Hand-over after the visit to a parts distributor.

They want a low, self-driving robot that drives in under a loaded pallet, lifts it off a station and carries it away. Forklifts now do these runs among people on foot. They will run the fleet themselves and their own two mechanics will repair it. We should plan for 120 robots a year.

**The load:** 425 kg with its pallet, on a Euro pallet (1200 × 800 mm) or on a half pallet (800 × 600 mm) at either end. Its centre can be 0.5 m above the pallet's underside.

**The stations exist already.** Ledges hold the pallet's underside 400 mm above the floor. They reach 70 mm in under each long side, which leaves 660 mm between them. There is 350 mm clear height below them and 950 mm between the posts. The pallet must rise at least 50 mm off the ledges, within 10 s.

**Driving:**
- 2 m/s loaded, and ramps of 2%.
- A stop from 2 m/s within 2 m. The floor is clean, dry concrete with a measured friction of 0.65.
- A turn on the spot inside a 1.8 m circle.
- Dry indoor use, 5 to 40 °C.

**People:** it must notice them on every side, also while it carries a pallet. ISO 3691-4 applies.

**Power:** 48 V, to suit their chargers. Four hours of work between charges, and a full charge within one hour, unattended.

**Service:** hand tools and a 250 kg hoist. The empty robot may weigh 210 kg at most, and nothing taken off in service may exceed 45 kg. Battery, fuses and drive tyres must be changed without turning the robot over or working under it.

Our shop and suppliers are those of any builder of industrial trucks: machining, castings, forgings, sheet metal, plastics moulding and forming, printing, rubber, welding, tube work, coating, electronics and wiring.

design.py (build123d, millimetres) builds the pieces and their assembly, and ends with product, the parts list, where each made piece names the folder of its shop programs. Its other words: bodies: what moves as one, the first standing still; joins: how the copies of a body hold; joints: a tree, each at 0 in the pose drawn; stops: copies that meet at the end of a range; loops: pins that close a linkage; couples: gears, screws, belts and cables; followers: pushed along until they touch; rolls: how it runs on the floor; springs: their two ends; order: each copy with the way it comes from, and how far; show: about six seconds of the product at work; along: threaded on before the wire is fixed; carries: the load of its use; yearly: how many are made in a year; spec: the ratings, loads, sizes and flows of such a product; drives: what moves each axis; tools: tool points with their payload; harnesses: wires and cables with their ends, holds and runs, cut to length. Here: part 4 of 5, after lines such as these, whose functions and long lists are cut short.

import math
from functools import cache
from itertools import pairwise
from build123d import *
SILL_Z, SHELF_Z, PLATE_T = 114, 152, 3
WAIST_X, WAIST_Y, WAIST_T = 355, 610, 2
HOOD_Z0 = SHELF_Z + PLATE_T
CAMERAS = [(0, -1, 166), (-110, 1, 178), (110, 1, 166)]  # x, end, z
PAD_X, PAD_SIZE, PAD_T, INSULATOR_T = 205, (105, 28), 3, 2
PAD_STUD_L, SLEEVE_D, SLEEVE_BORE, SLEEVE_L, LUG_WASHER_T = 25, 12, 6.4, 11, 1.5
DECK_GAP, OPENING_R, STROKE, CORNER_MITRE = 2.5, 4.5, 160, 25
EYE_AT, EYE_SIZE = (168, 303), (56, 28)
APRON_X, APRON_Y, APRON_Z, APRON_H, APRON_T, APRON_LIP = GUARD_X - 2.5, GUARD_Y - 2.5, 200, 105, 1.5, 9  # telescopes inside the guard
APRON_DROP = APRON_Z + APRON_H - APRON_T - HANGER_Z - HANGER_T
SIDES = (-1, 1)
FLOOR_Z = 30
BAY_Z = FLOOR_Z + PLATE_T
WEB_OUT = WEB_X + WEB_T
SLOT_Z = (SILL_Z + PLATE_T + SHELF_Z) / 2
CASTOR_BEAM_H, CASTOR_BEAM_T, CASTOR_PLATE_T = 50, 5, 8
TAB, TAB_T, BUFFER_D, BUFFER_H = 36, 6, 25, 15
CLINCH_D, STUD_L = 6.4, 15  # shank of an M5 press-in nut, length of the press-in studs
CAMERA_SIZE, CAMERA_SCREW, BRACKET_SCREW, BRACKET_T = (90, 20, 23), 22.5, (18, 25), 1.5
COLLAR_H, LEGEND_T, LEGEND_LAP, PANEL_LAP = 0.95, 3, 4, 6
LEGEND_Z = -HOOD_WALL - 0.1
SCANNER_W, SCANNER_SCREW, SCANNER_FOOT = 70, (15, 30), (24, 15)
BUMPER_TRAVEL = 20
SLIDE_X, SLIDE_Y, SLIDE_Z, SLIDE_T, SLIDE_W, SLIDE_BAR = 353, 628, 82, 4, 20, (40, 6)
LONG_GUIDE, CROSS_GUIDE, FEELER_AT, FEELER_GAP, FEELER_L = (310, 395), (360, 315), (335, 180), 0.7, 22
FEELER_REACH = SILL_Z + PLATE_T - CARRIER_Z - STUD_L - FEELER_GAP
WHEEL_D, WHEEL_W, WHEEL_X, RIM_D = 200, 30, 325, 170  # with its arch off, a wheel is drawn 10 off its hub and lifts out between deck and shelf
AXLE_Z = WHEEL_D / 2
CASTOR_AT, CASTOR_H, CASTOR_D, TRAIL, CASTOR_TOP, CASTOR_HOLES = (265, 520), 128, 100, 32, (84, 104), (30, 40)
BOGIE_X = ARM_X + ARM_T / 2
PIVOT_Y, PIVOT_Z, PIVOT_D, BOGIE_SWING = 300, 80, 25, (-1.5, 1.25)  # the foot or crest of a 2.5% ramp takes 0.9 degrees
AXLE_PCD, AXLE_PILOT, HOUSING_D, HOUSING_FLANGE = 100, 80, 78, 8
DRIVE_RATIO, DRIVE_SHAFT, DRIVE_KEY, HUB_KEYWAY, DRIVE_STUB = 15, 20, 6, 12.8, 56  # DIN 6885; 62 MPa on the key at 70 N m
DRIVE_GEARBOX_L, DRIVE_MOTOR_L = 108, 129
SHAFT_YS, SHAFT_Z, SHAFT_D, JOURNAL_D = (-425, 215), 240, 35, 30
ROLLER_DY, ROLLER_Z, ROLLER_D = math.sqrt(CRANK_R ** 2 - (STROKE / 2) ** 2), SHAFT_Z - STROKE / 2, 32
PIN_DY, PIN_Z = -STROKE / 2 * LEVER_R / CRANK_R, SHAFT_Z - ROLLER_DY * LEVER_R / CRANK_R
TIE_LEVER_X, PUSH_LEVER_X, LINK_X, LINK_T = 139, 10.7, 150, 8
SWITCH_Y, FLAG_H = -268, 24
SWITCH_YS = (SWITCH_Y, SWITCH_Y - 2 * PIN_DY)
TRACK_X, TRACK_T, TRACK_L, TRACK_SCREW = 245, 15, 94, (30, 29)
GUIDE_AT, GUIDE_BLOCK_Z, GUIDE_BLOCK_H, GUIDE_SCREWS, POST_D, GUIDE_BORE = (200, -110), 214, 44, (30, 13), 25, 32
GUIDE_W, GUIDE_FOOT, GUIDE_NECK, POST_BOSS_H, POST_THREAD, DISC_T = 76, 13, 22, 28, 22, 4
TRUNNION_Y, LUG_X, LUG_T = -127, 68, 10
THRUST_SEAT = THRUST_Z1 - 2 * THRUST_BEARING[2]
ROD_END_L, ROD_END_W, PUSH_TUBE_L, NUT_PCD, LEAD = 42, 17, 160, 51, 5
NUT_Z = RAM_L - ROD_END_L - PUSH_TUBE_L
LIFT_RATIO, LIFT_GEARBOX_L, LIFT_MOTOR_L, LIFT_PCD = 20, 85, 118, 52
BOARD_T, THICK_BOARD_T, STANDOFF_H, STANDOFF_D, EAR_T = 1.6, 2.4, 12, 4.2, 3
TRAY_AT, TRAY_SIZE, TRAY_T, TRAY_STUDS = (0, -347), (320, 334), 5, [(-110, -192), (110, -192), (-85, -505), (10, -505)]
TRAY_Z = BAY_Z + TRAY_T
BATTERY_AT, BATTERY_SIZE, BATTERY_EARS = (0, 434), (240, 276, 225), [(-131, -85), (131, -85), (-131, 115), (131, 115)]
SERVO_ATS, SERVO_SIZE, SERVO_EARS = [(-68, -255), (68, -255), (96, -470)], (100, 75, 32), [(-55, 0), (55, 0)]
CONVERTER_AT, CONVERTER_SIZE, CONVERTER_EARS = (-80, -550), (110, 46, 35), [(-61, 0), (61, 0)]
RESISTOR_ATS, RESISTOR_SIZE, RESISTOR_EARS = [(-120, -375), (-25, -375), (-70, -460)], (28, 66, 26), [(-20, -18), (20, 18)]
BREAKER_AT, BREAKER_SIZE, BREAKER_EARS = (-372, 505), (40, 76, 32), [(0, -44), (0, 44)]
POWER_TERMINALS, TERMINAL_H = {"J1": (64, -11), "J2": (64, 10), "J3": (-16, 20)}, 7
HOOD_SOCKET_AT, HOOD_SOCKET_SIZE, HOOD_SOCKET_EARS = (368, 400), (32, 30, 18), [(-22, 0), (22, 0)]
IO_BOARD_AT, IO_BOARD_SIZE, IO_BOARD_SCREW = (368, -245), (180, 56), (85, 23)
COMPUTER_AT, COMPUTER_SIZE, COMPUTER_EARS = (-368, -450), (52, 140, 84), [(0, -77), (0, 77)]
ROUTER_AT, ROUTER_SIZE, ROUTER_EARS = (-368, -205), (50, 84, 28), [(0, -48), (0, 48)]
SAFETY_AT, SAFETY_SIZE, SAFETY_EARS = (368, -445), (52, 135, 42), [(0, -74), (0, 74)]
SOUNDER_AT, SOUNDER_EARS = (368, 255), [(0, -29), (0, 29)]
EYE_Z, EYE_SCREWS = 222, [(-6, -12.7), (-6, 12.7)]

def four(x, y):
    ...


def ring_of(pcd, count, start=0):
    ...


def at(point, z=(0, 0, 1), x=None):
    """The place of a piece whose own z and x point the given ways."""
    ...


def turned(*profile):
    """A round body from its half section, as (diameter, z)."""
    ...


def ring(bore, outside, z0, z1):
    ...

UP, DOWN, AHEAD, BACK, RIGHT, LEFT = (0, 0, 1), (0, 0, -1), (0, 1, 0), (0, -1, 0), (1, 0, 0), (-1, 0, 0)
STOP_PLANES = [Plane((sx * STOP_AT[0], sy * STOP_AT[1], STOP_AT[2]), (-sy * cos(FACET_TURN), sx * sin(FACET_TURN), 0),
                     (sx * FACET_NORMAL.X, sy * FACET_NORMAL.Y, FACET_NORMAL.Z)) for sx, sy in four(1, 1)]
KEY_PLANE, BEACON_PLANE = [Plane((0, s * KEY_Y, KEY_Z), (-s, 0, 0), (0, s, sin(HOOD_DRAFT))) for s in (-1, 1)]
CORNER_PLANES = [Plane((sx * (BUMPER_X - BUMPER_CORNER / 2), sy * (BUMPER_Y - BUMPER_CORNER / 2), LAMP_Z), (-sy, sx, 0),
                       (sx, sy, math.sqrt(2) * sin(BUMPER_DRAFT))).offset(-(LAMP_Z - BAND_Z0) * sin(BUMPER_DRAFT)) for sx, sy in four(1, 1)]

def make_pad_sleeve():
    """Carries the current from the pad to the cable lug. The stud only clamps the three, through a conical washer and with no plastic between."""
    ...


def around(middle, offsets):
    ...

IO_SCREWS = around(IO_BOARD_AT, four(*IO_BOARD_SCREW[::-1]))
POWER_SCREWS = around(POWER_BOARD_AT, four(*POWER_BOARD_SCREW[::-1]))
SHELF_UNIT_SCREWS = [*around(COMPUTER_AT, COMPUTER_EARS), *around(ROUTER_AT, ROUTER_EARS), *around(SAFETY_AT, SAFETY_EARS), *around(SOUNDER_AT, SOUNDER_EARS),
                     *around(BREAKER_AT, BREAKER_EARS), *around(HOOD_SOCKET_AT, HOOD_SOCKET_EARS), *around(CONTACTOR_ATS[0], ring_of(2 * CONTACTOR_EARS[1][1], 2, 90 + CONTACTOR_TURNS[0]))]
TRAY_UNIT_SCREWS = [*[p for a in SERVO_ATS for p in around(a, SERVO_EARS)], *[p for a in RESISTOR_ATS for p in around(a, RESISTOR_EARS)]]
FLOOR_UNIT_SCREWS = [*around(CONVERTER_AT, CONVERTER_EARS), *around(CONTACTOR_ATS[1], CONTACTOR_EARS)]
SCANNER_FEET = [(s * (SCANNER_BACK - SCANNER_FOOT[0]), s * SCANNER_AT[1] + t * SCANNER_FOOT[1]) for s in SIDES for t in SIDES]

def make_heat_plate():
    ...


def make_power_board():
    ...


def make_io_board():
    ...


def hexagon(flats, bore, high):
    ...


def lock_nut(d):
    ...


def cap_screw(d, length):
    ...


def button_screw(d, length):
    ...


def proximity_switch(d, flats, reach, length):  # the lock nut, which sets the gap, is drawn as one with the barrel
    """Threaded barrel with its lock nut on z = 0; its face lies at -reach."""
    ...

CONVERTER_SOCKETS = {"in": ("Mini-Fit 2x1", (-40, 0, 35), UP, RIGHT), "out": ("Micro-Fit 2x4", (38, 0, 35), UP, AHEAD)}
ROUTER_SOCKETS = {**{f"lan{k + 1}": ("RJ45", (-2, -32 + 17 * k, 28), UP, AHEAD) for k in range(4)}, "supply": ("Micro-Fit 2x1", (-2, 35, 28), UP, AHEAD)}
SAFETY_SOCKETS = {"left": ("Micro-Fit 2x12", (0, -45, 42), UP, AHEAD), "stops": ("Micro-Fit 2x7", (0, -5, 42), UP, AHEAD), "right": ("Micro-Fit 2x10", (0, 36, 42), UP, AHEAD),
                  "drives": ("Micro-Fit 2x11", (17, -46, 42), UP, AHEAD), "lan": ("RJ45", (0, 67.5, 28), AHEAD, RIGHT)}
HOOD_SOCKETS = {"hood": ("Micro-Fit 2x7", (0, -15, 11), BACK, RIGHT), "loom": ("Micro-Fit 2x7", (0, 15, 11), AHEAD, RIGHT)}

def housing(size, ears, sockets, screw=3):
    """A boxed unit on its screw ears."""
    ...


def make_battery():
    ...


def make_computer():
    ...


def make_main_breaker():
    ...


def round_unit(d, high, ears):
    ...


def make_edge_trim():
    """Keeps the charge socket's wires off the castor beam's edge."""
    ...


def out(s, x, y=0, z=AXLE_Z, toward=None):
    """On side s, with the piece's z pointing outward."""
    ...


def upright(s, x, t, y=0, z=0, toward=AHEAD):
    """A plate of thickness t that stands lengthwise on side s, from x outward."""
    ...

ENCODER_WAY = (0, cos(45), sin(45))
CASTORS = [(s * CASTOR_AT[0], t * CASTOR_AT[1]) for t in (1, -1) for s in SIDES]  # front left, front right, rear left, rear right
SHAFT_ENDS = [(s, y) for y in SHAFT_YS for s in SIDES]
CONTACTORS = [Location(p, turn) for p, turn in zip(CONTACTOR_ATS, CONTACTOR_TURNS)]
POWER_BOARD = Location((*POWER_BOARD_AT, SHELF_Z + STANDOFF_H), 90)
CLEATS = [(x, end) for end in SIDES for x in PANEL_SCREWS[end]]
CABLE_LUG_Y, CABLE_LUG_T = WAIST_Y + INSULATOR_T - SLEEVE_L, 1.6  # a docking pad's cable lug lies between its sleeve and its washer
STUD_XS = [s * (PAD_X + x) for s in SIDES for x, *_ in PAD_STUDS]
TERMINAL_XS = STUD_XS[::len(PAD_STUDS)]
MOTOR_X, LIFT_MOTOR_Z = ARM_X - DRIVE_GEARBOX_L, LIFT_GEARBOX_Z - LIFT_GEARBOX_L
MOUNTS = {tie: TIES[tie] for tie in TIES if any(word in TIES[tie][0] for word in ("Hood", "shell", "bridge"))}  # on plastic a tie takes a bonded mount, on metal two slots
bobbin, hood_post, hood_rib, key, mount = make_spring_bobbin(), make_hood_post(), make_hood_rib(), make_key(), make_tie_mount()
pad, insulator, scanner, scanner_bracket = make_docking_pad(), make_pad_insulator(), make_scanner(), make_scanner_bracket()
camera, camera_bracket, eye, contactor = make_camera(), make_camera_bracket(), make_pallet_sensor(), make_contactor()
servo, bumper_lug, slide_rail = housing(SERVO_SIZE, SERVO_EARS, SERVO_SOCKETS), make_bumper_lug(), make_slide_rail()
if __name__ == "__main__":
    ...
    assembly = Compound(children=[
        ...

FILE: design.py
        *[Pos(x, y, SHELF_Z) * ring(0, 5, 0, STUD_L) for x, y in SCANNER_FEET],  # Scanner stud
        *[Pos(x, y, HOOD_Z0 + PLATE_T) * lock_nut(5) for x, y in SCANNER_FEET],  # Scanner nut
        *[at((s * PAD_X, WAIST_Y + INSULATOR_T, SLOT_Z), AHEAD, (s, 0, 0)) * pad for s in SIDES],  # Docking pad
        *[at((s * PAD_X, WAIST_Y + INSULATOR_T, SLOT_Z), BACK, (s, 0, 0)) * insulator for s in SIDES],  # Pad insulator
        *[at((s * PAD_X, WAIST_Y - WAIST_T - INSULATOR_T, SLOT_Z), AHEAD, (s, 0, 0)) * insulator for s in SIDES],  # Pad insulator
        *[at((x, WAIST_Y + INSULATOR_T + PAD_T, SLOT_Z), BACK) * ring(0, 6, 0, PAD_STUD_L) for x in STUD_XS],  # Pad stud
        *[at((x, WAIST_Y - WAIST_T - INSULATOR_T, SLOT_Z), BACK) * lock_nut(6) for x in STUD_XS if x not in TERMINAL_XS],  # Pad nut
        *[at((x, WAIST_Y + INSULATOR_T, SLOT_Z), BACK) * make_pad_sleeve() for x in TERMINAL_XS],  # Pad sleeve
        *[at((x, CABLE_LUG_Y - CABLE_LUG_T, SLOT_Z), BACK) * ring(6.4, 14, 0, LUG_WASHER_T) for x in TERMINAL_XS],  # Lug washer
        *[at((x, CABLE_LUG_Y - CABLE_LUG_T - LUG_WASHER_T, SLOT_Z), BACK) * hexagon(10, 6, 5.2) for x in TERMINAL_XS],  # Lug nut
        *[upright(s, WEB_OUT, 12, t * EYE_AT[1], EYE_Z) * eye for t in SIDES for s in SIDES],  # Pallet sensor
        *[out(s, WEB_OUT + 12, t * EYE_AT[1] + y, EYE_Z + z) * cap_screw(3, 16) for t in SIDES for s in SIDES for y, z in EYE_SCREWS],  # Sensor screw
        *[out(s, WEB_OUT, y, PIN_Z + FLAG_H) * proximity_switch(12, 17, WEB_OUT - LINK_X - LINK_T - 2, 33) for s, y in zip(SIDES, SWITCH_YS)],  # Lift switch

        Pos(*BATTERY_AT, BAY_Z) * make_battery(),  # Battery-1
        *[Pos(x, y, FLOOR_Z) * ring(0, 6, 0, STUD_L) for x, y in around(BATTERY_AT, BATTERY_EARS)],  # Battery stud
        *[Pos(x, y, BAY_Z + EAR_T) * lock_nut(6) for x, y in around(BATTERY_AT, BATTERY_EARS)],  # Battery nut
        Pos(0, 0, BAY_Z) * make_heat_plate(),  # Heat plate-1
        *[Pos(x, y, FLOOR_Z) * ring(0, 5, 0, STUD_L) for x, y in TRAY_STUDS],  # Heat plate stud
        *[Pos(x, y, TRAY_Z) * lock_nut(5) for x, y in TRAY_STUDS],  # Heat plate nut
        *[Pos(x, y, TRAY_Z) * servo for x, y in SERVO_ATS],  # Servo drive
        *[Pos(x, y, TRAY_Z) * housing(RESISTOR_SIZE, RESISTOR_EARS, {}) for x, y in RESISTOR_ATS],  # Braking resistor
        Pos(*BREAKER_AT, HOOD_Z0) * make_main_breaker(),  # Main breaker-1
        Pos(*HOOD_SOCKET_AT, HOOD_Z0) * housing(HOOD_SOCKET_SIZE, HOOD_SOCKET_EARS, HOOD_SOCKETS),  # Hood socket-1
        *[place * contactor for place in CONTACTORS],  # Contactor
        Pos(*CONVERTER_AT, BAY_Z) * housing(CONVERTER_SIZE, CONVERTER_EARS, CONVERTER_SOCKETS),  # Converter-1
        Pos(*COMPUTER_AT, HOOD_Z0) * make_computer(),  # Computer-1
        Pos(*ROUTER_AT, HOOD_Z0) * housing(ROUTER_SIZE, ROUTER_EARS, ROUTER_SOCKETS),  # Router-1
        *[Pos(ROUTER_AT[0] - 19, ROUTER_AT[1] + 35 * s, HOOD_Z0 + ROUTER_SIZE[2]) * turned((0, 0), (10, 0), (10, 18), (7, 66), (0, 68)) for s in SIDES],  # Antenna
        Pos(*SAFETY_AT, HOOD_Z0) * housing(SAFETY_SIZE, SAFETY_EARS, SAFETY_SOCKETS),  # Safety controller-1
        Pos(*SOUNDER_AT, HOOD_Z0) * round_unit(46, 24, SOUNDER_EARS),  # Sounder-1
        *[Pos(x, y, TRAY_Z + EAR_T) * cap_screw(3, 8) for x, y in TRAY_UNIT_SCREWS],  # Tray screw
        *[Pos(x, y, z + EAR_T) * cap_screw(3, 6) for z, points in ((BAY_Z, FLOOR_UNIT_SCREWS), (HOOD_Z0, SHELF_UNIT_SCREWS)) for x, y in points],  # Unit screw
        POWER_BOARD * make_power_board(),  # Power board-1
        Location((*IO_BOARD_AT, SHELF_Z + STANDOFF_H), 90) * make_io_board(),  # IO board-1
        *[Pos(x, y, SHELF_Z) * ring(3, STANDOFF_D, 0, STANDOFF_H) for x, y in POWER_SCREWS + IO_SCREWS],  # Standoff
        *[Pos(x, y, SHELF_Z + STANDOFF_H + THICK_BOARD_T) * button_screw(3, 6) for x, y in POWER_SCREWS + IO_SCREWS],  # Board screw

        Pos(-105, -CASTOR_AT[1], CASTOR_H + CASTOR_PLATE_T + CASTOR_BEAM_H) * make_edge_trim(),  # Edge trim-1
        *[place * mount for _, place, _ in MOUNTS.values()],  # Tie mount
    ])


# ---- The product

def c(name, *numbers):
    return [f"{name}-{k}" for k in numbers or (1,)]


def n(name, count, lot=1):
    """The lot-th set of so many copies."""
    return c(name, *range(count * (lot - 1) + 1, count * lot + 1))


def each(k, *names):
    return [f"{name}-{k}" for name in names]


def made(material, finish, *names):
    return {name: {"folder": name.lower().replace(" ", "_"), "material": material, "finish": finish} for name in names}


def bought(what, finish, grams, *threads, material=None):
    return {"bought": what, "finish": finish, "grams": grams, **({"material": material} if material else {}), **({"threads": list(threads)} if threads else {})}


def male(d, pitch, z0, z1):
    return {"male": True, "d": d, "pitch": pitch, "from": [0, 0, z0], "to": [0, 0, z1]}


def female(d, pitch, z0, z1, x=0, y=0):
    return {"male": False, "d": d, "pitch": pitch, "from": [x, y, z0], "to": [x, y, z1]}


def put(copies, way=None, travel=40, **more):
    return {"put": [copies] if isinstance(copies, str) else copies, **({"from": way, "travel": travel} if way else {}), **more}


def group(name, *steps):
    return {"group": name, "steps": list(steps)}


def tie_mounts(*hosts):
    return [put(f"Tie mount-{k}", tuple(Plane(place).z_dir), 70) for k, (host, place, _) in enumerate(MOUNTS.values(), 1) if host in hosts]


def hinge(name, on, point, axis, **more):
    return {"name": name, "type": "hinge", "on": on, "moves": name, "at": point, "axis": axis, **more}


POWDER, SATIN, BLACK, ZINC, ALU, RUBBER = "#1b1a1a paint", "#2e2a29 paint", "black plastic", "zinc steel", "aluminium", "#4a4543 rubber"
HANDS = [(1, -1, "left"), (2, 1, "right")]
CASTOR_NAMES = ["front left", "front right", "rear left", "rear right"]
SHAFTS = ["Lift shaft-1", "Driven lift shaft-1"]
QUARTERS = [(1, "Right", 1, (1, 1, 0)), (2, "Left", 1, (-1, 1, 0)), (3, "Right", 2, (-1, -1, 0)), (4, "Left", 2, (1, -1, 0))]

CASTOR = "swivel castor 100 x 32, polyurethane on ball bearings, 250 kg"
DRIVE_MOTOR = "brushless servo motor 48 V 750 W 3500 rpm, 80 flange, encoder, 24 V 4 Nm spring brake"
DRIVE_GEARBOX = "planetary gearbox 15:1, two stages, size 80, 55 Nm, 88 peak, sealed, input clamp hub 19, keyed output shaft 20"
LIFT_MOTOR_NAME = "brushless servo motor 48 V 400 W 3000 rpm, 60 flange, encoder, 24 V spring brake"
LIFT_GEARBOX = "planetary gearbox 20:1, two stages, size 60, 40 Nm, sealed, input clamp hub 14"
BALL_SCREW = "ball screw 25 x 5 with machined end, flange nut and wipers"
FLANGE_BEARING = "flanged ball bearing unit UCFL206"  # drawn without the set screws that lock it on the shaft
FOLLOWER = "cam follower KR32-PP"
STOP_BUTTON = "emergency stop button, 16 mm, 29 mm head, turn to release"
KEY_SWITCH = "key switch, 22 mm, four positions, 24 V, with two keys on a ring"
ROUTER = "802.11ac router 24 V 6 W, four ports, two antennas"
MATTING = "coin-pattern NBR matting 4 mm, off the roll, knife-cut to size"
# Screws in tapped metal, and the plain nuts of the lift, are set with medium thread locker.
SCREWS = {"ISO7380 M3x5": ["Camera foot screw", "Arch screw"], "ISO7380 M3x6": ["Camera screw", "Board screw"], "ISO7380 M4x12": ["Hanger screw"], "ISO7380 M5x8": ["Belly screw", "Panel screw"],
          "ISO7380 M5x10": ["Scanner screw"], "ISO7380 M5x16": ["Trough screw"], "ISO7380 M6x12": ["Hood screw"], "ISO7380 M8x12": ["Castor screw"], "ISO7380 M8x16": ["Wheel screw"], "ISO7380 M10x20": ["End screw"],
          "ISO4762 M3x6": ["Unit screw"], "ISO4762 M3x8": ["Tray screw"], "ISO4762 M3x16": ["Sensor screw"], "ISO4762 M5x12": ["Lift gearbox screw"], "ISO4762 M5x20": ["Lift motor screw"],
          "ISO7380 M5x20": ["Liner screw"], "ISO4762 M6x40": ["Short guide screw"], "ISO4762 M6x55": ["Ball nut screw"], "ISO4762 M6x60": ["Long guide screw"], "ISO4762 M6x10": ["Keeper screw"],
          "ISO4762 M6x20": ["Motor screw", "Adapter screw"], "ISO4762 M6x25": ["Guide screw", "Rest screw"], "ISO4762 M6x30": ["Gearbox screw"], "ISO4762 M8x16": ["Track screw"],
          "ISO4762 M8x20": ["Housing screw"], "ISO4762 M14x35": ["Bearing bolt"], "ISO7040 M5": ["Scanner nut", "Heat plate nut", "Trough nut"],
          "ISO7040 M6": ["Guide nut", "Battery nut", "Pad nut", "Bumper nut", "Rest nut", "Tie rod nut"], "ISO7040 M10": ["Preload nut"], "ISO7040 M14": ["Bearing nut"],
          "ISO4032 M6": ["Lug nut"], "ISO4035 M10": ["Link nut", "Preload jam nut"], "ISO4035 M12x1.5": ["Roller nut"], "ROD M6x240": ["Tie rod"], "ROD M10x140": ["Preload rod"],
          "ISO4035 M16": ["Rod end nut"], "TAPPING 2.2x6.5": ["Lens screw"], "DIN6799 12": ["Clevis clip"], "CLINCH M5": ["Clinch nut"],
          "STANDOFF M3x12": ["Standoff"], "STUD M5x15": ["Scanner stud", "Heat plate stud"], "STUD M6x15": ["Post stud", "Battery stud", "Target stud"], "STUD M6x25": ["Pad stud"]}

pieces = {
    **made("mild steel S235", POWDER, "Front floor", "Rear floor", "Cheek", "Castor beam", "Front castor plate", "Rear castor plate", "Trunnion beam",
           "Trunnion lug", "Nose bridge", "Buffer tab", "Tie tab", "Sill", "Rear waist", "Front waist", "Shelf", "Vent baffle", "Panel cleat", "Hood rib"),
    **made("mild steel S235", SATIN, "Deck tray", "Deck corner", "Deck spar", "Deck rib", "Deck end rib", "Post rib", "Deck leg", "Post boss", "Rear panel", "Front panel"),
    **made("mild steel S235", ZINC, "Keeper", "End disc", "Thrust cap", "Guide tube", "Tie plate", "Spring cap", "Apron hanger", "Wheel arch", "Scanner bracket", "Camera bracket"),
    **made("structural steel S355", POWDER, "Web", "Bulkhead", "Bogie arm", "Pivot boss"),
    **made("structural steel S355", ZINC, "Lift shaft", "Driven lift shaft", "Tie lever", "Push lever", "Tie link"),
    **made("structural steel S355", "chrome", "Push tube"),
    **made("steel C45", "blackened steel", "Hub", "Crank", "Track", "Pivot pin", "Clevis pin"),
    **made("steel C45", "chrome", "Guide post"),
    **made("cast iron", "dark grey paint", "Wheel centre"),
    **made("cast iron", "cast iron", "Ram piston"),
    **made("rubber NR", "#3a3735 rubber", "Tyre"),
    **made("phosphor bronze", "bronze", "Long guide", "Short guide", "Spring bobbin"),
    **made("aluminium 6061-T6", ALU, "Bearing housing", "Bearing spacer", "Guide block", "Thrust housing", "Gearbox adapter", "Rod gland", "Hood post", "Bumper lug", "Slide rail", "Slide bar"),
    **made("aluminium 6061-T4", ALU, "Bumper bow"),
    **made("aluminium 5052-H32", ALU, "Belly plate", "Heat plate", "Cable trough", "Side apron", "End apron"),
    **made("aluminium 6063-T6", ALU, "Hood rail"),
    **made("stainless steel 303", "stainless steel", "Guide roller"),
    **made("stainless steel 304", "stainless steel", "Side guard", "End guard"),
    **made("spring steel", "steel", "Bumper spring", "Bogie spring"),
    **made("acetal (POM)", BLACK, "Rod end washer", "Guide liner", "Slotted liner", "Bumper rest", "Spring seat"),
    **made("phenolic laminate", BLACK, "Pad insulator"),
    **made("copper", "copper", "Docking pad"),
    **made("copper", "tin", "Pad sleeve"),
    **made("ABS", SATIN, "Hood", "Right shell", "Left shell", "Right skirt", "Left skirt"),
    **made("ABS", "#f5b800 plastic", "Stop plate"),
    **made("PA12", SATIN, "Side bridge", "Light bar housing"),
    **made("PC", "#ffb08f plastic", "Corner lens", "Bar lens"),
    **made("FR4", "green plastic", "Power board", "IO board", "Corner lamp board", "Light bar board"),
    **{name: {"bought": what, **({"finish": "blackened steel"} if name in ("Hood screw", "Panel screw") else {})} for what, names in SCREWS.items() for name in names},
    **{name: {"bought": MATTING, "finish": RUBBER, "material": "rubber NBR"} for name in ("Middle mat", "Outer mat", "Right corner pad", "Left corner pad", "Side pad")},
    "Buffer": bought("polyurethane buffer 25 x 15, 90 Shore A, with M6 stud", "black rubber", 17, male(6, 1, 0, -TAB_T), material="rubber"),
    "Nose buffer": bought("polyurethane buffer 30 x 10, 90 Shore A, with M8 stud", "black rubber", 20, male(8, 1.25, 0, -CASTOR_PLATE_T), material="rubber"),
    "Grommet": bought("nylon snap-in grommet for a 30 mm hole in 4 mm plate", BLACK, 2, material="PA6"),
    "Glide pad": bought("self-adhesive nylon glide 40 x 20 x 5", "grey plastic", 4.5, material="PA6"),
    "Bearing pin": bought("spring pin ISO 8752 5 x 16", "blackened steel", 1.5, material="spring steel"),
    "Lug washer": bought("conical spring washer DIN 6796 6.4 x 14 x 1.5", ZINC, 1.4, material="spring steel"),  # pressed flat by its nut at 4.5 N m
    "Rivet nut": bought("rivet nut M4, small countersunk head", ZINC, 1, female(4, 0.7, 4.5, 10.5)),  # drawn without the bulge that setting raises
    "Shell rivet": bought("blind rivet 4 x 10, aluminium, large 12 mm head", "black paint", 0.6, material="aluminium"),  # drawn without its bulge too
    "Hood washer": bought("washer ISO 7093 6.4 x 18 x 1.6", "blackened steel", 3),
    "Castor top": bought(CASTOR, ZINC, 350), "Castor fork": bought(CASTOR, ZINC, 400), "Castor wheel": bought(CASTOR, "#3a3735 plastic", 330),
    "Wheel bearing inner": bought("ball bearing 6007-2RS", "steel", 60), "Wheel bearing outer": bought("ball bearing 6007-2RS", "steel", 95),
    "Thrust bearing inner": bought("angular-contact ball bearing 7203-B-2RS", "steel", 22), "Thrust bearing outer": bought("angular-contact ball bearing 7203-B-2RS", "steel", 43),
    "Flange bearing": bought(FLANGE_BEARING, "#27476b paint", 620), "Flange bearing inner": bought(FLANGE_BEARING, "steel", 250),
    "Circlip": {**bought("circlip DIN 472 62 x 2", "blackened steel", 11, material="spring steel"), "flexible": True},
    "Hub nut": bought("locknut KM7 M35 x 1.5, self-locking", "steel", 53, female(35, 1.5, 0, -8)),
    "Thrust nut": bought("locknut KM3 M17 x 1, self-locking", "steel", 13, female(17, 1, 0, -5)),
    "Encoder ring": bought("magnetic pole ring on steel hub 35 x 43 x 11", "steel", 40),
    "Encoder head": bought("magnetic encoder head M8, two channels, 24 V 0.5 W", "stainless steel", 15, male(8, 1, 0, -16.5)),
    "Drive motor": bought(DRIVE_MOTOR, "black paint", 2400), "Drive rotor": bought(DRIVE_MOTOR, "steel", 800),
    "Drive gearbox": bought(DRIVE_GEARBOX, ALU, 1600, *[female(6, 1, 0, -10, *p) for p in ring_of(AXLE_PCD, 4, 45)],
                            *[female(6, 1, -DRIVE_GEARBOX_L, 20 - DRIVE_GEARBOX_L, *p) for p in ring_of(90, 4, 45)]),
    "Drive sun shaft": bought(DRIVE_GEARBOX, "steel", 200), "Drive output shaft": bought(DRIVE_GEARBOX, "steel", 800),
    "Lift motor": bought(LIFT_MOTOR_NAME, "black paint", 1300), "Lift rotor": bought(LIFT_MOTOR_NAME, "steel", 400),
    "Lift gearbox": bought(LIFT_GEARBOX, ALU, 750, *[female(5, 0.8, 0, -10, *p) for p in ring_of(LIFT_PCD, 4, 45)],
                           *[female(5, 0.8, -LIFT_GEARBOX_L, 20 - LIFT_GEARBOX_L, *p) for p in ring_of(70, 4, 45)]),
    "Lift sun shaft": bought(LIFT_GEARBOX, "steel", 120), "Lift output shaft": bought(LIFT_GEARBOX, "steel", 250),
    "Ball screw": bought(BALL_SCREW, "steel", 720, male(17, 1, THRUST_SEAT + 2, THRUST_SEAT - 17)), "Ball nut": bought(BALL_SCREW, "steel", 370),
    "Coupling": bought("clamp coupling 34 x 40, bores 14 with keyways", ALU, 90),
    "Rod end": bought("rod end SA16 M16, maintenance-free", ZINC, 220, male(16, 2, -24, -66)),
    "Roller stud": bought(FOLLOWER, "steel", 45, male(12, 1.5, -12, -25)), "Roller": bought(FOLLOWER, "steel", 58),
    "Crank key": bought("parallel key DIN 6885 B 8 x 7 x 24", "steel", 10),
    "Link pin": bought("shoulder screw ISO 7379 12 x 10, M10", "blackened steel", 35, male(10, 1.5, 0, -16)),
    "Trunnion pin": bought("shoulder screw ISO 7379 16 x 30, M12", "blackened steel", 96, male(12, 1.75, 0, -18)),
    **{name: bought(f"wrapped dry plain bearing {size}, steel back, PTFE lined", "steel", grams, material="steel")
       for name, size, grams in (("Pivot bush", "25 x 28 x 21.5 with flange", 25), ("Link bush", "12 x 14 x 8", 2.5), ("Trunnion bush", "16 x 18 x 10", 4), ("Rod bush", "35 x 39 x 20", 35))},
    "Bumper switch": bought("inductive safety switch M8, flush, 2 mm, with lead, 24 V 0.3 W", "stainless steel", 12, male(8, 1, 0, -FEELER_REACH)),
    "Lift switch": bought("inductive switch M12, flush, range 4 mm, NPN, 24 V 0.3 W", "stainless steel", 25, male(12, 1, 0, -18)),
    "Pallet sensor": bought("photoelectric sensor, NPN, 24 V 0.5 W", "#24508c plastic", 20),
    "Stop button": bought(STOP_BUTTON, BLACK, 8, male(16, 1, LEGEND_Z, -15)), "Stop knob": bought(STOP_BUTTON, "#e3241c plastic", 7),
    "Stop contact block": bought("contact block 2 NC 24 V with ring nut M16", BLACK, 10, female(16, 1, LEGEND_Z - LEGEND_T, -17)),
    "Key switch": bought(KEY_SWITCH, "chrome", 70, male(22, 1, 0, -30)), "Key": bought(KEY_SWITCH, "nickel", 7), "Key ring": bought(KEY_SWITCH, "nickel", 0.4),
    "Front lamp": bought("LED signal lamp 44 mm, 24 V 1 W", "#d5dde0 plastic", 30, male(22, 1, 0, -24)),
    "Panel nut": bought("panel nut M22 x 1", "nickel", 6, female(22, 1, 0, 4)),
    "Push button": bought("stainless push button 19 mm, 24 V", "stainless steel", 22, male(19, 1, 0, -28)),
    "Button nut": bought("panel nut M19 x 1", "nickel", 3, female(19, 1, 0, 3)),
    "Charge socket": bought("panel socket, two poles 60 V 30 A and two auxiliary poles, with tethered cap", BLACK, 30, male(22, 1, 0, -20)),
    "Camera": bought("depth camera with inertial sensor, USB 5 V 2 W", "#56595c paint", 70, *[female(3, 0.5, 0, 6, s * CAMERA_SCREW) for s in SIDES]),
    "Scanner": bought("safety laser scanner 270 degrees, four switched field sets, 24 V 6 W", "#0d0d0e plastic", 450,
                      *[{"male": False, "d": 5, "pitch": 0.8, "from": [-SCANNER_W / 2, s * SCANNER_SCREW[0], SCANNER_SCREW[1]],
                         "to": [9 - SCANNER_W / 2, s * SCANNER_SCREW[0], SCANNER_SCREW[1]]} for s in SIDES]),
    "Battery": bought("LiFePO4 battery 48 V 40 Ah in steel case, with BMS protection, thermistors, shunt and contactor", "#39506b paint", 21000),
    "Servo drive": bought("servo drive 48 V 25 A, 50 A peak, CAN, safe stop 1, safe torque off, RS-422 encoder output, braking chopper, brake output with release input", "#5b6066 paint", 300),
    "Main breaker": bought("DC circuit breaker 63 A 80 V with isolating handle and M6 studs", BLACK, 130),
    "Braking resistor": bought("braking resistor 2.2 ohm, 1.5 kJ a stop, sealed in aluminium, with leads", ALU, 115),
    "Hood socket": bought("feed-through socket, 14 ways", BLACK, 15),
    "Contactor": bought("DC contactor 100 A, coil 24 V 3 W, mirror contact", BLACK, 190),
    "Converter": bought("DC/DC converter 48 V to 24 V 6 A", ALU, 280),
    "Computer": bought("fanless computer 24 V 30 W, USB, Ethernet, CAN", "#3c4046 paint", 800),
    "Router": bought(ROUTER, ALU, 170), "Antenna": bought(ROUTER, BLACK, 8),
    "Safety controller": bought("safety controller with speed monitor for two axes, two encoders each, 24 V 5 W", "#f2c400 plastic", 280),
    "Sounder": bought("sounder 24 V 1 W", BLACK, 30),
    "Edge trim": bought("clip-on edge trim, EPDM on a steel carrier, 50 long", "black rubber", 4, material="rubber EPDM"),
    "Tie mount": bought("adhesive cable tie mount 19 x 19", BLACK, 0.8, material="PA6"),
}
pieces["Guide post"]["threads"] = [male(16, 2, 4, POST_THREAD)]
pieces["Post boss"]["threads"] = [female(16, 2, 0, POST_BOSS_H)]


def shaft_body(k):
    return [SHAFTS[k - 1], *[copy for name in ("Tie lever", "Flange bearing inner", "Crank key", "Crank", "End disc", "End screw", "Roller stud", "Roller nut", "Link pin", "Link nut") for copy in n(name, 2, k)]]


bodies = {
    "frame": ["Front floor-1"],
    "deck": ["Deck tray-1", "Middle mat-1", "Post rib-1", *n("Deck rib", 3), *n("Deck leg", 4), *n("Track", 4), *n("Track screw", 8), *n("Apron hanger", 8), *n("Rivet nut", 16), *n("Hanger screw", 16),
             *n("Deck corner", 4), *[copy for k in (1, 2) for copy in each(k, "Deck spar", "Deck end rib", "Post boss", "Guide post", "Side guard", "End guard", "Outer mat")]],
    "apron": [*n("Side apron", 2), *n("End apron", 2)],
    "rear shaft": shaft_body(1),
    "front shaft": [*shaft_body(2), *n("Push lever", 2), "Clevis pin-1", "Clevis clip-1"],
    **{f"roller {k}": c("Roller", k) for k in range(1, 5)},
    "actuator": [*each(1, "Thrust housing", "Thrust cap", "Guide tube", "Rod gland", "Rod bush", "Tie plate", "Gearbox adapter", "Lift gearbox", "Lift motor"), *n("Trunnion pin", 2), *n("Thrust bearing outer", 2),
                 *n("Tie rod", 4), *n("Tie rod nut", 4), *n("Adapter screw", 4), *n("Lift gearbox screw", 4), *n("Lift motor screw", 4)],
    "ram": [*each(1, "Ball nut", "Ram piston", "Push tube", "Rod end", "Rod end nut"), *n("Ball nut screw", 4), *n("Rod end washer", 2)],
    "lift screw": [*each(1, "Ball screw", "Thrust nut", "Coupling", "Lift output shaft"), *n("Thrust bearing inner", 2)],
    "lift rotor": each(1, "Lift rotor", "Lift sun shaft"),
    "cross slide": [*n("Slide rail", 2), *n("Slide bar", 2), *n("Glide pad", 4)],
    "bumper": [*n("Bumper bow", 2), *n("Bumper lug", 4), *n("Short guide", 4), *n("Short guide screw", 4), *n("Spring bobbin", 4, 2), *n("Shell rivet", 24), *n("Corner lens", 4),
               *n("Corner lamp board", 4), *n("Lens screw", 12), *n("Bumper nut", 4, 2), *n("Guide roller", 4, 2), *n("Target stud", 4),
               *[copy for k in (1, 2) for copy in each(k, "Right shell", "Left shell", "Right skirt", "Left skirt", "Side bridge", "Light bar housing", "Bar lens", "Light bar board")]],
}
joints = [
    {"name": "lift", "type": "slide", "on": "frame", "moves": "deck", "at": [*GUIDE_AT, SHAFT_Z], "axis": UP, "range": [0, STROKE]},
    {"name": "apron", "type": "slide", "on": "deck", "moves": "apron", "at": [APRON_X, 0, SHAFT_Z], "axis": UP, "range": [-APRON_DROP, 0]},
    *[hinge(f"{end} shaft", "frame", [0, y, SHAFT_Z], RIGHT) for end, y in zip(("rear", "front"), SHAFT_YS)],
    *[hinge(f"roller {k}", "rear shaft" if y < 0 else "front shaft", [s * (TRACK_X + 6), y + ROLLER_DY, ROLLER_Z], RIGHT) for k, (s, y) in enumerate(SHAFT_ENDS, 1)],
    hinge("actuator", "frame", [0, TRUNNION_Y, PIN_Z], RIGHT),
    {"name": "ram", "type": "slide", "on": "actuator", "moves": "ram", "at": [0, TRUNNION_Y + NUT_Z - 25, PIN_Z], "axis": AHEAD, "range": [0, -2 * PIN_DY]},
    hinge("lift screw", "actuator", [0, TRUNNION_Y, PIN_Z], AHEAD),
    hinge("lift rotor", "actuator", [0, TRUNNION_Y + LIFT_MOTOR_Z, PIN_Z], AHEAD),
    {"name": "bumper lengthwise", "type": "slide", "on": "frame", "moves": "cross slide", "at": [*LONG_GUIDE, SLIDE_Z], "axis": AHEAD, "range": [-BUMPER_TRAVEL, BUMPER_TRAVEL]},
    {"name": "bumper sideways", "type": "slide", "on": "cross slide", "moves": "bumper", "at": [*CROSS_GUIDE, SLIDE_Z], "axis": RIGHT, "range": [-BUMPER_TRAVEL, BUMPER_TRAVEL]},
]
stops = [{"joint": "lift", "at": 0, "between": ["Deck rib-3", "Buffer-1"]}, {"joint": "lift", "at": STROKE, "between": ["Push tube-1", "Rod gland-1"]},
         {"joint": "apron", "at": -APRON_DROP, "between": ["Side apron-1", "Apron hanger-2"]},
         *[{"joint": f"bumper {way}", "at": s * BUMPER_TRAVEL, "between": ["Slide rail-1", f"Guide roller-{k}"]} for way, k in (("lengthwise", 1), ("sideways", 5)) for s in SIDES]]
loops = [{"between": ["deck", "roller 4"], "type": "slot", "at": [TRACK_X + 6, SHAFT_YS[1] + ROLLER_DY, ROLLER_Z], "axis": RIGHT, "along": AHEAD},
         {"between": ["ram", "front shaft"], "at": [0, SHAFT_YS[1] + PIN_DY, PIN_Z], "axis": RIGHT}]
couples = [{"follows": "lift screw", "drive": "ram", "ratio": -360 / LEAD, "between": ["Ball screw-1", "Ball nut-1"], "unit": True},
           {"follows": "lift rotor", "drive": "lift screw", "ratio": LIFT_RATIO, "between": ["Lift sun shaft-1", "Lift output shaft-1"], "unit": True}]
drives = [{"joint": "lift", "by": ["Lift motor-1", "Lift rotor-1"], "rated": 6000, "peak": 8000, "speed": 18.7, "brake": True}]  # limited by the drive's current

for k, s, hand in HANDS:
    bodies[f"{hand} bogie"] = [*each(k, "Bogie arm", "Pivot boss", "Front castor plate", "Castor top", "Bearing housing", "Bearing spacer", "Circlip", "Encoder head", "Drive gearbox", "Drive motor"),
                               *each(k, "Preload rod", "Preload jam nut", "Spring cap", "Preload nut"),
                               *n("Pivot bush", 2, k), *n("Wheel bearing outer", 2, k), *[copy for name in ("Castor", "Housing", "Gearbox", "Motor") for copy in n(f"{name} screw", 4, k)]]
    bodies[f"{hand} wheel"] = [*each(k, "Hub", "Hub nut", "Encoder ring", "Wheel centre", "Tyre", "Drive output shaft"), *n("Wheel bearing inner", 2, k), *n("Wheel screw", 6, k)]
    bodies[f"{hand} rotor"] = each(k, "Drive rotor", "Drive sun shaft")
    bodies[f"{hand} link"] = [f"Tie link-{k}", *c("Link bush", k, k + 2)]
    joints += [hinge(f"{hand} bogie", "frame", [s * BOGIE_X, PIVOT_Y, PIVOT_Z], RIGHT, range=BOGIE_SWING, holds_by="load"),  # follows the floor
               hinge(f"{hand} wheel", f"{hand} bogie", [s * WHEEL_X, 0, AXLE_Z], LEFT),
               hinge(f"{hand} rotor", f"{hand} bogie", [s * MOTOR_X, 0, AXLE_Z], LEFT),
               hinge(f"{hand} link", "front shaft", [s * (LINK_X + 4), SHAFT_YS[1] + PIN_DY, PIN_Z], RIGHT)]
    stops += [{"joint": f"{hand} bogie", "at": end, "between": pair} for end, pair in zip(BOGIE_SWING, ([f"Bogie arm-{k}", f"Buffer-{k + 4}"], each(k, "Front castor plate", "Nose buffer")))]
    loops += [{"between": [f"{hand} link", "rear shaft"], "at": [s * (LINK_X + 4), SHAFT_YS[0] + PIN_DY, PIN_Z], "axis": RIGHT}]
    couples += [{"follows": f"{hand} rotor", "drive": f"{hand} wheel", "ratio": DRIVE_RATIO, "between": each(k, "Drive sun shaft", "Drive output shaft"), "unit": True}]
    drives += [{"joint": f"{hand} wheel", "by": each(k, "Drive motor", "Drive rotor"), "rated": 29, "peak": 70, "speed": 1375, "brake": True}]
for k, (name, (x, y)) in enumerate(zip(CASTOR_NAMES, CASTORS), 1):
    bodies[f"{name} swivel"], bodies[f"{name} castor"] = c("Castor fork", k), c("Castor wheel", k)
    joints += [hinge(f"{name} swivel", f"{name[6:]} bogie" if y > 0 else "frame", [x, y, CASTOR_H - 11], UP),
               hinge(f"{name} castor", f"{name} swivel", [x, y - TRAIL, CASTOR_D / 2], LEFT)]

# MAG fillet welds, stitched on the thin plates; the guards' lips are spot welded, their corners and all aluminium TIG welded.
welds = [("Castor beam-1", other) for other in (*n("Rear castor plate", 2), *n("Web", 2))]
welds += [("Shelf-1", other) for other in (*n("Panel cleat", 5), *n("Hood rib", 4), *n("Vent baffle", 2), "Rear waist-1", "Front waist-1", *n("Web", 2), *n("Bulkhead", 2))]
welds += [("Sill-1", "Rear waist-1"), ("Sill-2", "Front waist-1"), *[(sill, plate) for sill in n("Sill", 2) for plate in (*n("Web", 2), *n("Bulkhead", 2))]]
welds += [(bulkhead, other) for bulkhead in n("Bulkhead", 2) for other in ("Front floor-1", *n("Web", 2), *n("Cheek", 4))]
welds += [(f"Buffer tab-{k}", on) for k, on in enumerate([*c("Web", 2, 1, 1, 2), *c("Bulkhead", 1, 1)], 1)]
welds += zip(n("Tie tab", 2), each(1, "Bulkhead", "Trunnion beam"))
welds += [("Deck tray-1", other) for other in (*n("Deck spar", 2), *n("Deck rib", 3), *n("Deck end rib", 2), "Post rib-1", *n("Deck corner", 4), *n("Side guard", 2), *n("End guard", 2))]
welds += [(side, end) for side in n("Side guard", 2) for end in n("End guard", 2)]
welds += [n("Bumper bow", 2), *zip(c("Bumper bow", 1, 1, 2, 2), n("Bumper lug", 4)), *[(rail, bar) for rail in n("Slide rail", 2) for bar in n("Slide bar", 2)]]
for k in (1, 2):
    welds += [*[(f"Web-{k}", other) for other in ("Front floor-1", "Rear floor-1", "Trunnion beam-1", f"Rear castor plate-{k}")], ("Trunnion beam-1", f"Trunnion lug-{k}"),
              each(k, "Bogie arm", "Pivot boss"), each(k, "Bogie arm", "Front castor plate"), ("Post rib-1", f"Post boss-{k}"), *[(f"Side apron-{k}", end) for end in n("End apron", 2)],
              (SHAFTS[1], f"Push lever-{k}"), *[(SHAFTS[k - 1], lever) for lever in n("Tie lever", 2, k)], each(k, "Nose bridge", "Web"), (f"Nose bridge-{k}", "Shelf-1"),
              *[(f"Deck spar-{k}", other) for other in (*n("Deck rib", 3), *n("Deck end rib", 2), "Post rib-1", *c("Deck leg", k, k + 2))]]
presses = [*[(f"Pivot bush-{k}", f"Pivot boss-{(k + 1) // 2}") for k in range(1, 5)], each(1, "Rod bush", "Rod gland"),
           *[(pin, f"Flange bearing-{k}") for k in range(1, 5) for pin in n("Bearing pin", 2, k)], *[(f"Link bush-{k}", f"Tie link-{2 - k % 2}") for k in range(1, 5)],
           *[each(k, "Trunnion bush", "Trunnion lug") for k in (1, 2)]]
PRESSED_IN = {"Front floor-1": [*n("Battery stud", 4), *n("Clinch nut", 2)], "Rear floor-1": [*n("Heat plate stud", 4), *n("Clinch nut", 2, 2)],
              "Shelf-1": [*n("Post stud", 4), *n("Scanner stud", 4), *n("Standoff", 8)], **{f"Panel cleat-{k}": c("Clinch nut", k + 4) for k in range(1, 6)},
              **{f"Docking pad-{k}": n("Pad stud", 3, k) for k in (1, 2)}, **{f"Bumper lug-{k}": c("Target stud", k) for k in range(1, 5)}}
presses += [(part, sheet) for sheet, parts in PRESSED_IN.items() for part in parts]
crimps = list(zip(n("Rivet nut", 16), [*6 * ["Deck spar-1"], *6 * ["Deck spar-2"], *c("Deck end rib", 1, 1, 2, 2)]))
crimps += [(rivet, f"Bumper bow-{k}") for k in (1, 2) for rivet in n("Shell rivet", 12, k)]
bonds = [*[("Deck tray-1", mat) for mat in ("Middle mat-1", *n("Outer mat", 2))], *[("Hood-1", pad) for pad in n("Side pad", 2)],
         *[each(k, "Bar lens", "Light bar housing") for k in (1, 2)], *zip(c("Slide bar", 1, 1, 2, 2), n("Glide pad", 4))]
for q, hand, k, _ in QUARTERS:
    bonds += [("Hood-1", other) for other in (f"{hand} corner pad-{k}", f"Stop plate-{q}")]
    bonds += [(f"{hand} shell-{k}", other) for other in (f"{hand} skirt-{k}", f"Corner lens-{q}")]
clamps = [*[each(k, "Drive sun shaft", "Drive rotor") for k in (1, 2)], each(1, "Lift sun shaft", "Lift rotor"), each(1, "Coupling", "Ball screw"), each(1, "Coupling", "Lift output shaft"),
          each(1, "Edge trim", "Castor beam")]

order = [
    group("front floor", put("Front floor-1"), put(n("Clinch nut", 2), UP)),
    group("rear floor", put("Rear floor-1"), put(n("Heat plate stud", 4), DOWN), put(n("Clinch nut", 2, 2), UP)),
    group("shelf", put("Shelf-1"), put(PRESSED_IN["Shelf-1"], DOWN)),
    *[group(f"cleat {k}", put(f"Panel cleat-{k}"), put(f"Clinch nut-{k + 4}", (0, -end, 0))) for k, (_, end) in enumerate(CLEATS, 1)],
    put("@front floor"), put(n("Bulkhead", 2), UP), put(n("Cheek", 4), AHEAD, 120), put([*c("Buffer tab", 5, 6), "Tie tab-1"], UP, 50), put(n("Web", 2), UP, 140), put("@rear floor", DOWN), put(n("Buffer tab", 4), UP),
    put("Trunnion beam-1", UP, 190), put([*n("Trunnion lug", 2), "Tie tab-2"], UP, 150), put("Castor beam-1", UP, 150), put("Rear castor plate-1", LEFT, 140), put("Rear castor plate-2", RIGHT, 140),
    put(n("Sill", 2), UP, 180), put(["Rear waist-1", "Front waist-1"], UP, 180), put("@shelf", UP, 140), *[put(f"@cleat {k}", UP) for k in range(1, 6)], put(n("Hood rib", 4), UP),
    put(n("Vent baffle", 2), UP), put(n("Nose bridge", 2), UP), put(n("Nose buffer", 2), DOWN, 130), put("Grommet-1", LEFT),
    put(n("Battery stud", 4), DOWN), put(n("Buffer", 4), UP), put(c("Buffer", 5, 6), DOWN, 130),
]
for k, s, hand in HANDS:
    outside, inside = (s, 0, 0), (-s, 0, 0)
    order += [
        group(f"{hand} axle", put(f"Bearing housing-{k}"), put(each(2 * k, "Wheel bearing inner", "Wheel bearing outer"), inside, 60), put(f"Hub-{k}", outside, 65),
              put(each(k, "Encoder ring", "Bearing spacer"), inside, 45), put(each(2 * k - 1, "Wheel bearing inner", "Wheel bearing outer"), inside), put(f"Circlip-{k}", inside, 20), put(f"Hub nut-{k}", inside, 20)),
        group(f"{hand} wheel", put(f"Wheel centre-{k}"), put(f"Tyre-{k}", in_place="poured")),
        group(f"{hand} bogie", put(f"Bogie arm-{k}"), put(f"Pivot boss-{k}", outside, 50), put(f"Front castor plate-{k}", AHEAD, 110),
              put(f"Pivot bush-{2 * k - 1}", LEFT), put(f"Pivot bush-{2 * k}", RIGHT), put(f"@{hand} axle", outside), put(n("Housing screw", 4, k), outside, 80),
              put(each(k, "Drive gearbox", "Drive sun shaft", "Drive output shaft"), inside, 50), put(n("Gearbox screw", 4, k), outside, 90),
              put(each(k, "Drive motor", "Drive rotor"), inside), put(n("Motor screw", 4, k), inside, 150), put(f"Encoder head-{k}", ENCODER_WAY),
              put(f"@{hand} wheel", outside, 50), put(n("Wheel screw", 6, k), outside),
              put(each(k, "Castor top", "Castor fork", "Castor wheel"), AHEAD, 150), put(n("Castor screw", 4, k), DOWN, 140), put(f"Preload rod-{k}", UP), put(f"Preload jam nut-{k}", UP, 140)),
        put(f"@{hand} bogie", DOWN, 250), put(f"Pivot pin-{k}", outside, 190), put(f"Keeper-{k}", DOWN, 60), put(n("Keeper screw", 2, k), outside, 100),
        put(f"Spring seat-{k}", UP, 120), put(f"Bogie spring-{k}", UP, 120), put(f"Spring cap-{k}", UP, 60), put(f"Preload nut-{k}", UP, 60),
        put(each(k + 2, "Castor top", "Castor fork", "Castor wheel"), DOWN, 110), put(n("Castor screw", 4, k + 2), DOWN, 140),
        put(f"Trunnion bush-{k}", path=[[s * 15, 0, 0], [0, 0, 120]]),
    ]
order += [
    put("Belly plate-1", DOWN), put(n("Belly screw", 4), DOWN), put(n("Wheel arch", 2), UP, 130), put(n("Arch screw", 4), UP),
    group("power tray", put("Heat plate-1"), put([*n("Servo drive", 3), *n("Braking resistor", 3)], UP), put(n("Tray screw", 12), UP, 80)),
    put("@power tray", UP, 260), put(n("Heat plate nut", 4), UP, 260), put(["Converter-1", "Contactor-2"], UP, 260), put(n("Unit screw", 4), UP, 260),
    put("Edge trim-1", UP),
    group("lift gearmotor", put(each(1, "Lift gearbox", "Lift sun shaft", "Lift output shaft")), put("Gearbox adapter-1", AHEAD), put(n("Lift gearbox screw", 4), AHEAD),
          put(each(1, "Lift motor", "Lift rotor"), BACK), put(n("Lift motor screw", 4), BACK, 140)),
    group("rod end", put("Rod end-1"), put("Rod end nut-1", BACK), put("Rod end washer-1", LEFT), put("Rod end washer-2", RIGHT)),
    group("gland", put("Rod gland-1"), put("Rod bush-1", BACK)),
    group("actuator", put(each(1, "Ball screw", "Ball nut")), put("Push tube-1", AHEAD, 120), put("Ram piston-1", BACK, 120), put(n("Ball nut screw", 4), BACK, 140),
          put("Guide tube-1", BACK, 280), put("Thrust cap-1", BACK, 80), put("@gland", AHEAD, 50), put("Tie plate-1", AHEAD), put("@rod end", AHEAD),
          *[put(each(k, "Thrust bearing inner", "Thrust bearing outer"), BACK, 70) for k in (2, 1)], put("Thrust nut-1", BACK),
          put("Thrust housing-1", BACK, 70), put(n("Tie rod", 4), AHEAD, 300), put(n("Tie rod nut", 4), AHEAD, 80),
          put("Coupling-1", BACK, 50), put("@lift gearmotor", BACK), put(n("Adapter screw", 4), BACK)),
    group("rear shaft", put("Lift shaft-1"), put("Tie lever-1", LEFT, 110), put("Tie lever-2", RIGHT, 110)),
    group("front shaft", put(SHAFTS[1]), put("Push lever-1", LEFT, 240), put("Push lever-2", RIGHT, 240), put("Tie lever-3", LEFT, 110), put("Tie lever-4", RIGHT, 110)),
]
for k, end in ((1, "rear"), (2, "front")):
    order += [put(f"@{end} shaft", UP, 130)]
    for j, s in zip((2 * k - 1, 2 * k), SIDES):
        outside = (s, 0, 0)
        order += [put(each(j, "Flange bearing", "Flange bearing inner"), outside, 70), put(n("Bearing pin", 2, j), outside), put(n("Bearing bolt", 2, j), outside),
                  put(n("Bearing nut", 2, j), path=[[-s * 55, 0, 0], [0, 0, 70]]), put(f"Crank key-{j}", outside),
                  group(f"crank {j}", put(f"Crank-{j}"), put(each(j, "Roller stud", "Roller"), outside), put(f"Roller nut-{j}", (-s, 0, 0))),
                  put(f"@crank {j}", path=[[s * 28, 0, 0], [0, 0, 150]]), put(f"End disc-{j}", outside), put(f"End screw-{j}", outside), put(f"Track-{j}", path=[[s * 20, 0, 0], [0, 0, 160]])]
order += [put("@actuator", UP, 150), put("Trunnion pin-1", LEFT, 160), put("Trunnion pin-2", RIGHT, 160), put("Clevis pin-1", path=[[55, 0, 0], [0, 0, 120]]), put("Clevis clip-1", path=[[0, -18, 0], [0, 0, 120]])]
for k, s, hand in HANDS:
    outside = (s, 0, 0)
    order += [
        group(f"{hand} link", put(f"Tie link-{k}"), put(c("Link bush", k, k + 2), outside)), put(f"@{hand} link", AHEAD, 1200), put(c("Link pin", k, k + 2), outside, 60),
        put(c("Link nut", k, k + 2), path=[[-s * 20, 0, 0], [0, 0, 150]]),
        put(f"Guide block-{k}", outside), put(n("Guide screw", 4, k), outside), put("Guide liner-1" if s > 0 else "Slotted liner-1", UP), put(n("Liner screw", 4, k), UP),
        put(n("Guide nut", 4, k), path=[[-s * 20, 0, 0], [0, 0, 100]]),
        put(f"Lift switch-{k}", outside), put(c("Pallet sensor", k, k + 2), UP, 60), put([*n("Sensor screw", 2, k), *n("Sensor screw", 2, k + 2)], outside),
        group(f"{hand} pad", put(f"Docking pad-{k}"), put(n("Pad stud", 3, k), AHEAD), put(f"Pad sleeve-{k}", BACK), put(f"Pad insulator-{k}", BACK)),
        put(f"Pad insulator-{k + 2}", path=[[0, -3, 0], [-s * 100, 0, 0], [0, -60, 0], [0, 0, 100]]), put(f"@{hand} pad", AHEAD, 90),
        put(n("Pad nut", 2, k), path=[[0, -17, 0], [0, 0, -140]]),
        group(f"{hand} scanner", put(f"Scanner-{k}"), put(f"Scanner bracket-{k}", (-s, 0, 0)), put(n("Scanner screw", 2, k), (-s, 0, 0))),
        put(f"@{hand} scanner", UP, 60), put(n("Scanner nut", 2, k), UP, 60),
    ]
for k, (_, end, _) in enumerate(CAMERAS, 1):
    order += [group(f"camera {k}", put(f"Camera-{k}"), put(f"Camera bracket-{k}", (0, -end, 0)), put(n("Camera screw", 2, k), (0, -end, 0))),
              put(f"@camera {k}", UP), put(n("Camera foot screw", 2, k), UP)]
for q, hand, k, way in QUARTERS:
    behind = tuple(-CORNER_PLANES[q - 1].z_dir)
    order += [group(f"quarter {q}", put(f"{hand} shell-{k}"), put(f"{hand} skirt-{k}", DOWN), *tie_mounts(f"{hand} shell-{k}"),
                    put(f"Corner lens-{q}", behind), put(f"Corner lamp board-{q}", behind), put(n("Lens screw", 2, q), behind))]
for k, s, _ in HANDS:
    order += [group(f"light bar {k}", put(f"Light bar housing-{k}"), put(f"Bar lens-{k}", (0, -s, 0)), put(f"Light bar board-{k}", (0, -s, 0)), put(n("Lens screw", 2, k + 4), (0, -s, 0)))]
order += [
    group("cross slide", put("Slide bar-1"), put(n("Slide rail", 2), UP), put("Slide bar-2", UP), put(n("Glide pad", 4), UP)),
    group("bumper", put("Bumper bow-1"), put("Bumper bow-2", BACK), put(n("Bumper lug", 4), DOWN), put(n("Target stud", 4), DOWN),
          *[put(f"@quarter {q}", way, 90) for q, _, _, way in QUARTERS],
          *[step for k, s, _ in HANDS for step in (put(f"Side bridge-{k}", (s, 0, 0), 60), put(f"@light bar {k}", (0, s, 0), 60))], put(n("Shell rivet", 24), UP),
          *tie_mounts("Side bridge-2"), put(n("Short guide", 4), DOWN, 80), put("@cross slide", DOWN, 80), put(n("Guide roller", 4, 2), DOWN, 80), put(n("Spring bobbin", 4, 2), DOWN, 80),
          put(n("Short guide screw", 4), DOWN, 90), put([*n("Bumper nut", 4, 2), *n("Long guide", 4)], UP)),
    put("@bumper", DOWN, 120), put(n("Guide roller", 4), DOWN, 90), put(n("Spring bobbin", 4), DOWN, 90), put(n("Long guide screw", 4), DOWN, 120), put(n("Bumper spring", 4), DOWN, 90),
    *[put(f"Bumper switch-{k}", path=[[0, 0, 14], [-50 * sx, 0, 0], [0, 0, 170]]) for k, (sx, _) in enumerate(four(1, 1), 1)],
    *[step for k, s, _ in HANDS for step in (put(n("Bumper rest", 2, k), path=[[4 * s, 0, 0], [0, 0, -90]]),
                                             *[put(n("Rest screw", 2, j), path=[[-28 * s, 0, 0], [0, 36 * t, 0], [0, 0, -90]]) for j, t in zip((2 * k - 1, 2 * k), SIDES)],
                                             put(n("Rest nut", 4, k), path=[[12 * s, 0, 0], [0, 0, -80]]))],
    *[put(f"Bumper nut-{k}", path=[[0, 0, 15], [-25 * sx, 0, 0], [0, 0, 170]]) for k, (sx, _) in enumerate(four(1, 1), 1)],
    put("Cable trough-1", path=[[6, 0, 0], [0, 0, -80]]), put(n("Trough screw", 2), path=[[35, 0, 0], [0, 0, 250]]), put(n("Trough nut", 2), path=[[-45, 0, 0], [0, -25, 0], [0, 0, 250]]),
    group("rear panel", put("Rear panel-1"), put([*n("Push button", 2), "Charge socket-1"], BACK), put([*n("Button nut", 2), "Panel nut-3"], AHEAD)),
    put("@rear panel", BACK, 60), put("Front panel-1", AHEAD), put(c("Panel screw", 1, 2), BACK), put(c("Panel screw", 3, 4, 5), AHEAD),
    put(each(1, "Computer", "Safety controller", "Sounder", "Main breaker", "Contactor", "Hood socket"), UP), put(["Router-1", *n("Antenna", 2)], UP),
    put(c("Unit screw", *range(5, 19)), UP, 110), put(each(1, "Power board", "IO board"), UP), put(n("Board screw", 8), UP), put(n("Hood post", 4), UP),
    put("Battery-1", UP, 260), put(n("Battery nut", 4), UP, 260),
    *[put(f"{name}-{k}", path=[[0, -40, 0], [-15 * s, 0, 0], [0, 0, 150]]) for k, s, _ in HANDS for name in ("Lug washer", "Lug nut")], put(n("Hood rail", 2), UP),
    group("post rib", put("Post rib-1"), put(n("Post boss", 2), DOWN)),
    group("apron", put("Side apron-1"), put(n("End apron", 2), RIGHT), put("Side apron-2", RIGHT)),

    group("deck", put("Deck tray-1"), put(n("Deck corner", 4), DOWN), put(n("Side guard", 2), DOWN), put(n("End guard", 2), DOWN, 110),
          put(n("Deck spar", 2), DOWN, 110), put([*n("Deck rib", 3), *n("Deck end rib", 2)], DOWN, 110), put("@post rib", DOWN, 110), put(n("Deck leg", 4), DOWN, 110),
          put([*n("Guide post", 2), *n("Rivet nut", 16)], DOWN, 130), put("@apron", DOWN, 280), put(n("Apron hanger", 8), DOWN, 100),
          put(n("Hanger screw", 16), DOWN, 100), put(["Middle mat-1", *n("Outer mat", 2)], UP)),
    put("@deck", UP, 250), *[put([*n("Track screw", 2, k), *n("Track screw", 2, k + 2)], (s, 0, 0), 160) for k, s, _ in HANDS],
    group("hood", put("Hood-1"), put([pad for k in (1, 2) for pad in each(k, "Right corner pad", "Left corner pad", "Side pad")], UP), *tie_mounts("Hood-1"),
          *[step for k, p in enumerate(STOP_PLANES, 1) for step in (put(f"Stop plate-{k}", tuple(-p.z_dir)), put(each(k, "Stop button", "Stop knob"), tuple(p.z_dir)),
                                                                    put(f"Stop contact block-{k}", tuple(-p.z_dir)))],
          put(["Key switch-1", *n("Key", 2), "Key ring-1"], tuple(KEY_PLANE.z_dir), 60), put("Panel nut-1", tuple(-KEY_PLANE.z_dir)),
          put("Front lamp-1", tuple(BEACON_PLANE.z_dir), 60), put("Panel nut-2", tuple(-BEACON_PLANE.z_dir))),
    put("@hood", UP, 170), put(n("Hood washer", 4), UP), put(n("Hood screw", 4), UP),
]
bonds += [(host, f"Tie mount-{k}") for k, (host, _, _) in enumerate(MOUNTS.values(), 1)]
bodies["bumper"] += [mount for host, mount in bonds if mount.startswith("Tie mount") and host in bodies["bumper"]]

# ---- Wiring
#
# B+     48 V, 45 A   battery, SB175, main breaker 63 A, which is the isolator; from there contactor 1, converter (5 A) and charge socket (30 A)
# M+     48 V, 42 A   contactor 1; on the power board 30 A to each wheel's drive, 15 A to the lift's. A wheel's drive limits what it
#                     draws to 28 A, which gives the peak torque up to 1.6 m/s. Above 57 V each drive's chopper feeds its braking resistor.
# CHG    55 V, 53 A   docking pads, contactor 2, the battery's fused charge studs
# +24V   24 V, 6 A    converter; computer, router and IO board, on wires that bear its whole current
# +24VS  24 V, 2 A    fuse on the IO board; safety controller, and through this its sensors, key and buttons
# +24VD  24 V, 3 A    fuse on the IO board; the drives' logic and brakes
# +24VF  24 V, 2 A    fuse on the IO board; its sensors, the front lamp, the sounder and the coil of contactor 2
# +24VL  24 V, 1 A    fuse on the IO board; the lamps on the bumper, and nothing else
# +5V    5 V, 0.5 A   regulator on the IO board; each drive feeds its own encoder, the computer its cameras
# Breaker, contactor 1 and both boards with all their fuses stand on the shelf, in reach once the hood is off.
#
# Left, right, lift motor           servo drives 1 to 3, "motor" socket, three wires in braid
# Their encoders and brakes         the same drives, "feedback" socket, screened cable
# Stop buttons (in series), bumper  safety controller, two channels each. On SS1 the drives ramp down at 1.5 m/s2; at rest, or if the ramp
#   switches, scanners, encoder heads   is missed, it opens their safe-torque-off inputs and contactor 1, and the spring brakes close
# Wheel speeds                      safety controller, from two sources a wheel: the head on its hub, and its motor's encoder by the drive's
#                                   differential output. If the two disagree by 0.05 m/s, or a pair is open, it stops the robot
# Scanner fields                    chosen by the safety controller from speed and direction, on two complementary pairs
# Key switch, push buttons          safety controller; one pair of the key's contacts closes the battery's own contactor. In its emergency
#                                   position another takes an outside 24 V from the charge socket to the wheels' brakes, so a dead robot rolls
# Pallet sensors, lift switches     IO board J2, which also switches contactor 2 and reads its mirror contact
# Front lamp, sounder               IO board J1
# Corner lamps, light bars          IO board J3
# CAN runs from the computer through the three drives and the IO board to the battery, and is terminated in computer and battery.

# The control socket of every drive, from pin 1 on. Supply, CAN and brake release have a second set of pins to loop on from.
DRIVE_PINS = ["STO_A", "STO_B", "SS1", "GND", "TACHO_AP", "TACHO_AN", "TACHO_BP", "TACHO_BN", *2 * ["+24VD", "GND", "CANH", "CANL", "RELEASE+"]]
# The hood's socket joins pin to pin of the same number, so both its plugs have these, from pin 1 on.
HOOD_PINS = ["STOP0_A", "STOP0_B", "STOP4_A", "STOP4_B", "+24VS", "KEY_A", "KEY_B", "WAKE_A", "WAKE_B", "RESCUE+", "RELEASE+", "+24VF", "BEACON"]
PINS = {}  # the nets of each plug; except on drives, M8 sensors and the hood's socket, they lie in this order from pin 1 on
COLOURS = ["brown", "white", "blue", "grey", "yellow", "violet", "pink", "orange"]


def next_pin(end, net):
    PINS.setdefault(end, []).append(net.split(">")[0])
    if end.endswith(" drive"):
        return [str(k) for k, signal in enumerate(DRIVE_PINS, 1) if net.startswith(signal)][PINS[end].count(net) - 1]
    if end in ("hood", "chassis"):
        return str(HOOD_PINS.index(net) + 1)
    return "134"[len(PINS[end]) - 1] if end.startswith(("pallet", "limit")) else str(len(PINS[end]))  # M8, three poles: 1 supply, 3 return, 4 output


def cores(a, b, nets):
    return [(net, next_pin(a, net), next_pin(b, net), "black" if "GND" in net else "red" if "+" in net else colour) for net, colour in zip(nets.split(), COLOURS)]


def wires(a, b, nets, size="AWG24 flex", amps=0.2):
    return [[net, f"{a}.{i}", f"{b}.{j}", f"{size} {colour}", amps] for net, i, j, colour in cores(a, b, nets)]


def cable(a, b, nets, kind, d, amps=0.3):
    return {"kind": kind, "d": d, "from": a, "to": b, **({"cores": [[*core, amps] for core in cores(a, b, nets)]} if nets else {"amps": amps})}


def wire_end(copy, by, point, way, row=None):
    return {"on": copy, "by": by, "at": tuple(point), "out": tuple(way), **({"row": row} if row else {})}


def plug(copy, base, socket):
    kind, mouth, way, row = socket
    return wire_end(copy, kind, Vector(base) + mouth, way, row)


def back_plug(copy, plane, socket):
    kind, mouth, way, row = socket
    mouth = Plane(plane.location * at(mouth, way, row))
    return wire_end(copy, kind, mouth.origin, mouth.z_dir, tuple(mouth.x_dir))


def lead(copy, place, z, by="lead"):
    """A unit's own wires or its round plug, which leave it along its axis."""
    return wire_end(copy, by, (place * Pos(0, 0, z)).position, Plane(place).z_dir * math.copysign(1, z))


def on_board(copy, ref):
    return {"board": copy, "ref": ref}


def terminal(ref, way):
    top = (POWER_BOARD * Pos(*POWER_TERMINALS[ref], THICK_BOARD_T + TERMINAL_H)).position
    return {"board": "Power board-1", "ref": ref, "by": "ring M5", "at": tuple(top), "out": way, "row": UP}
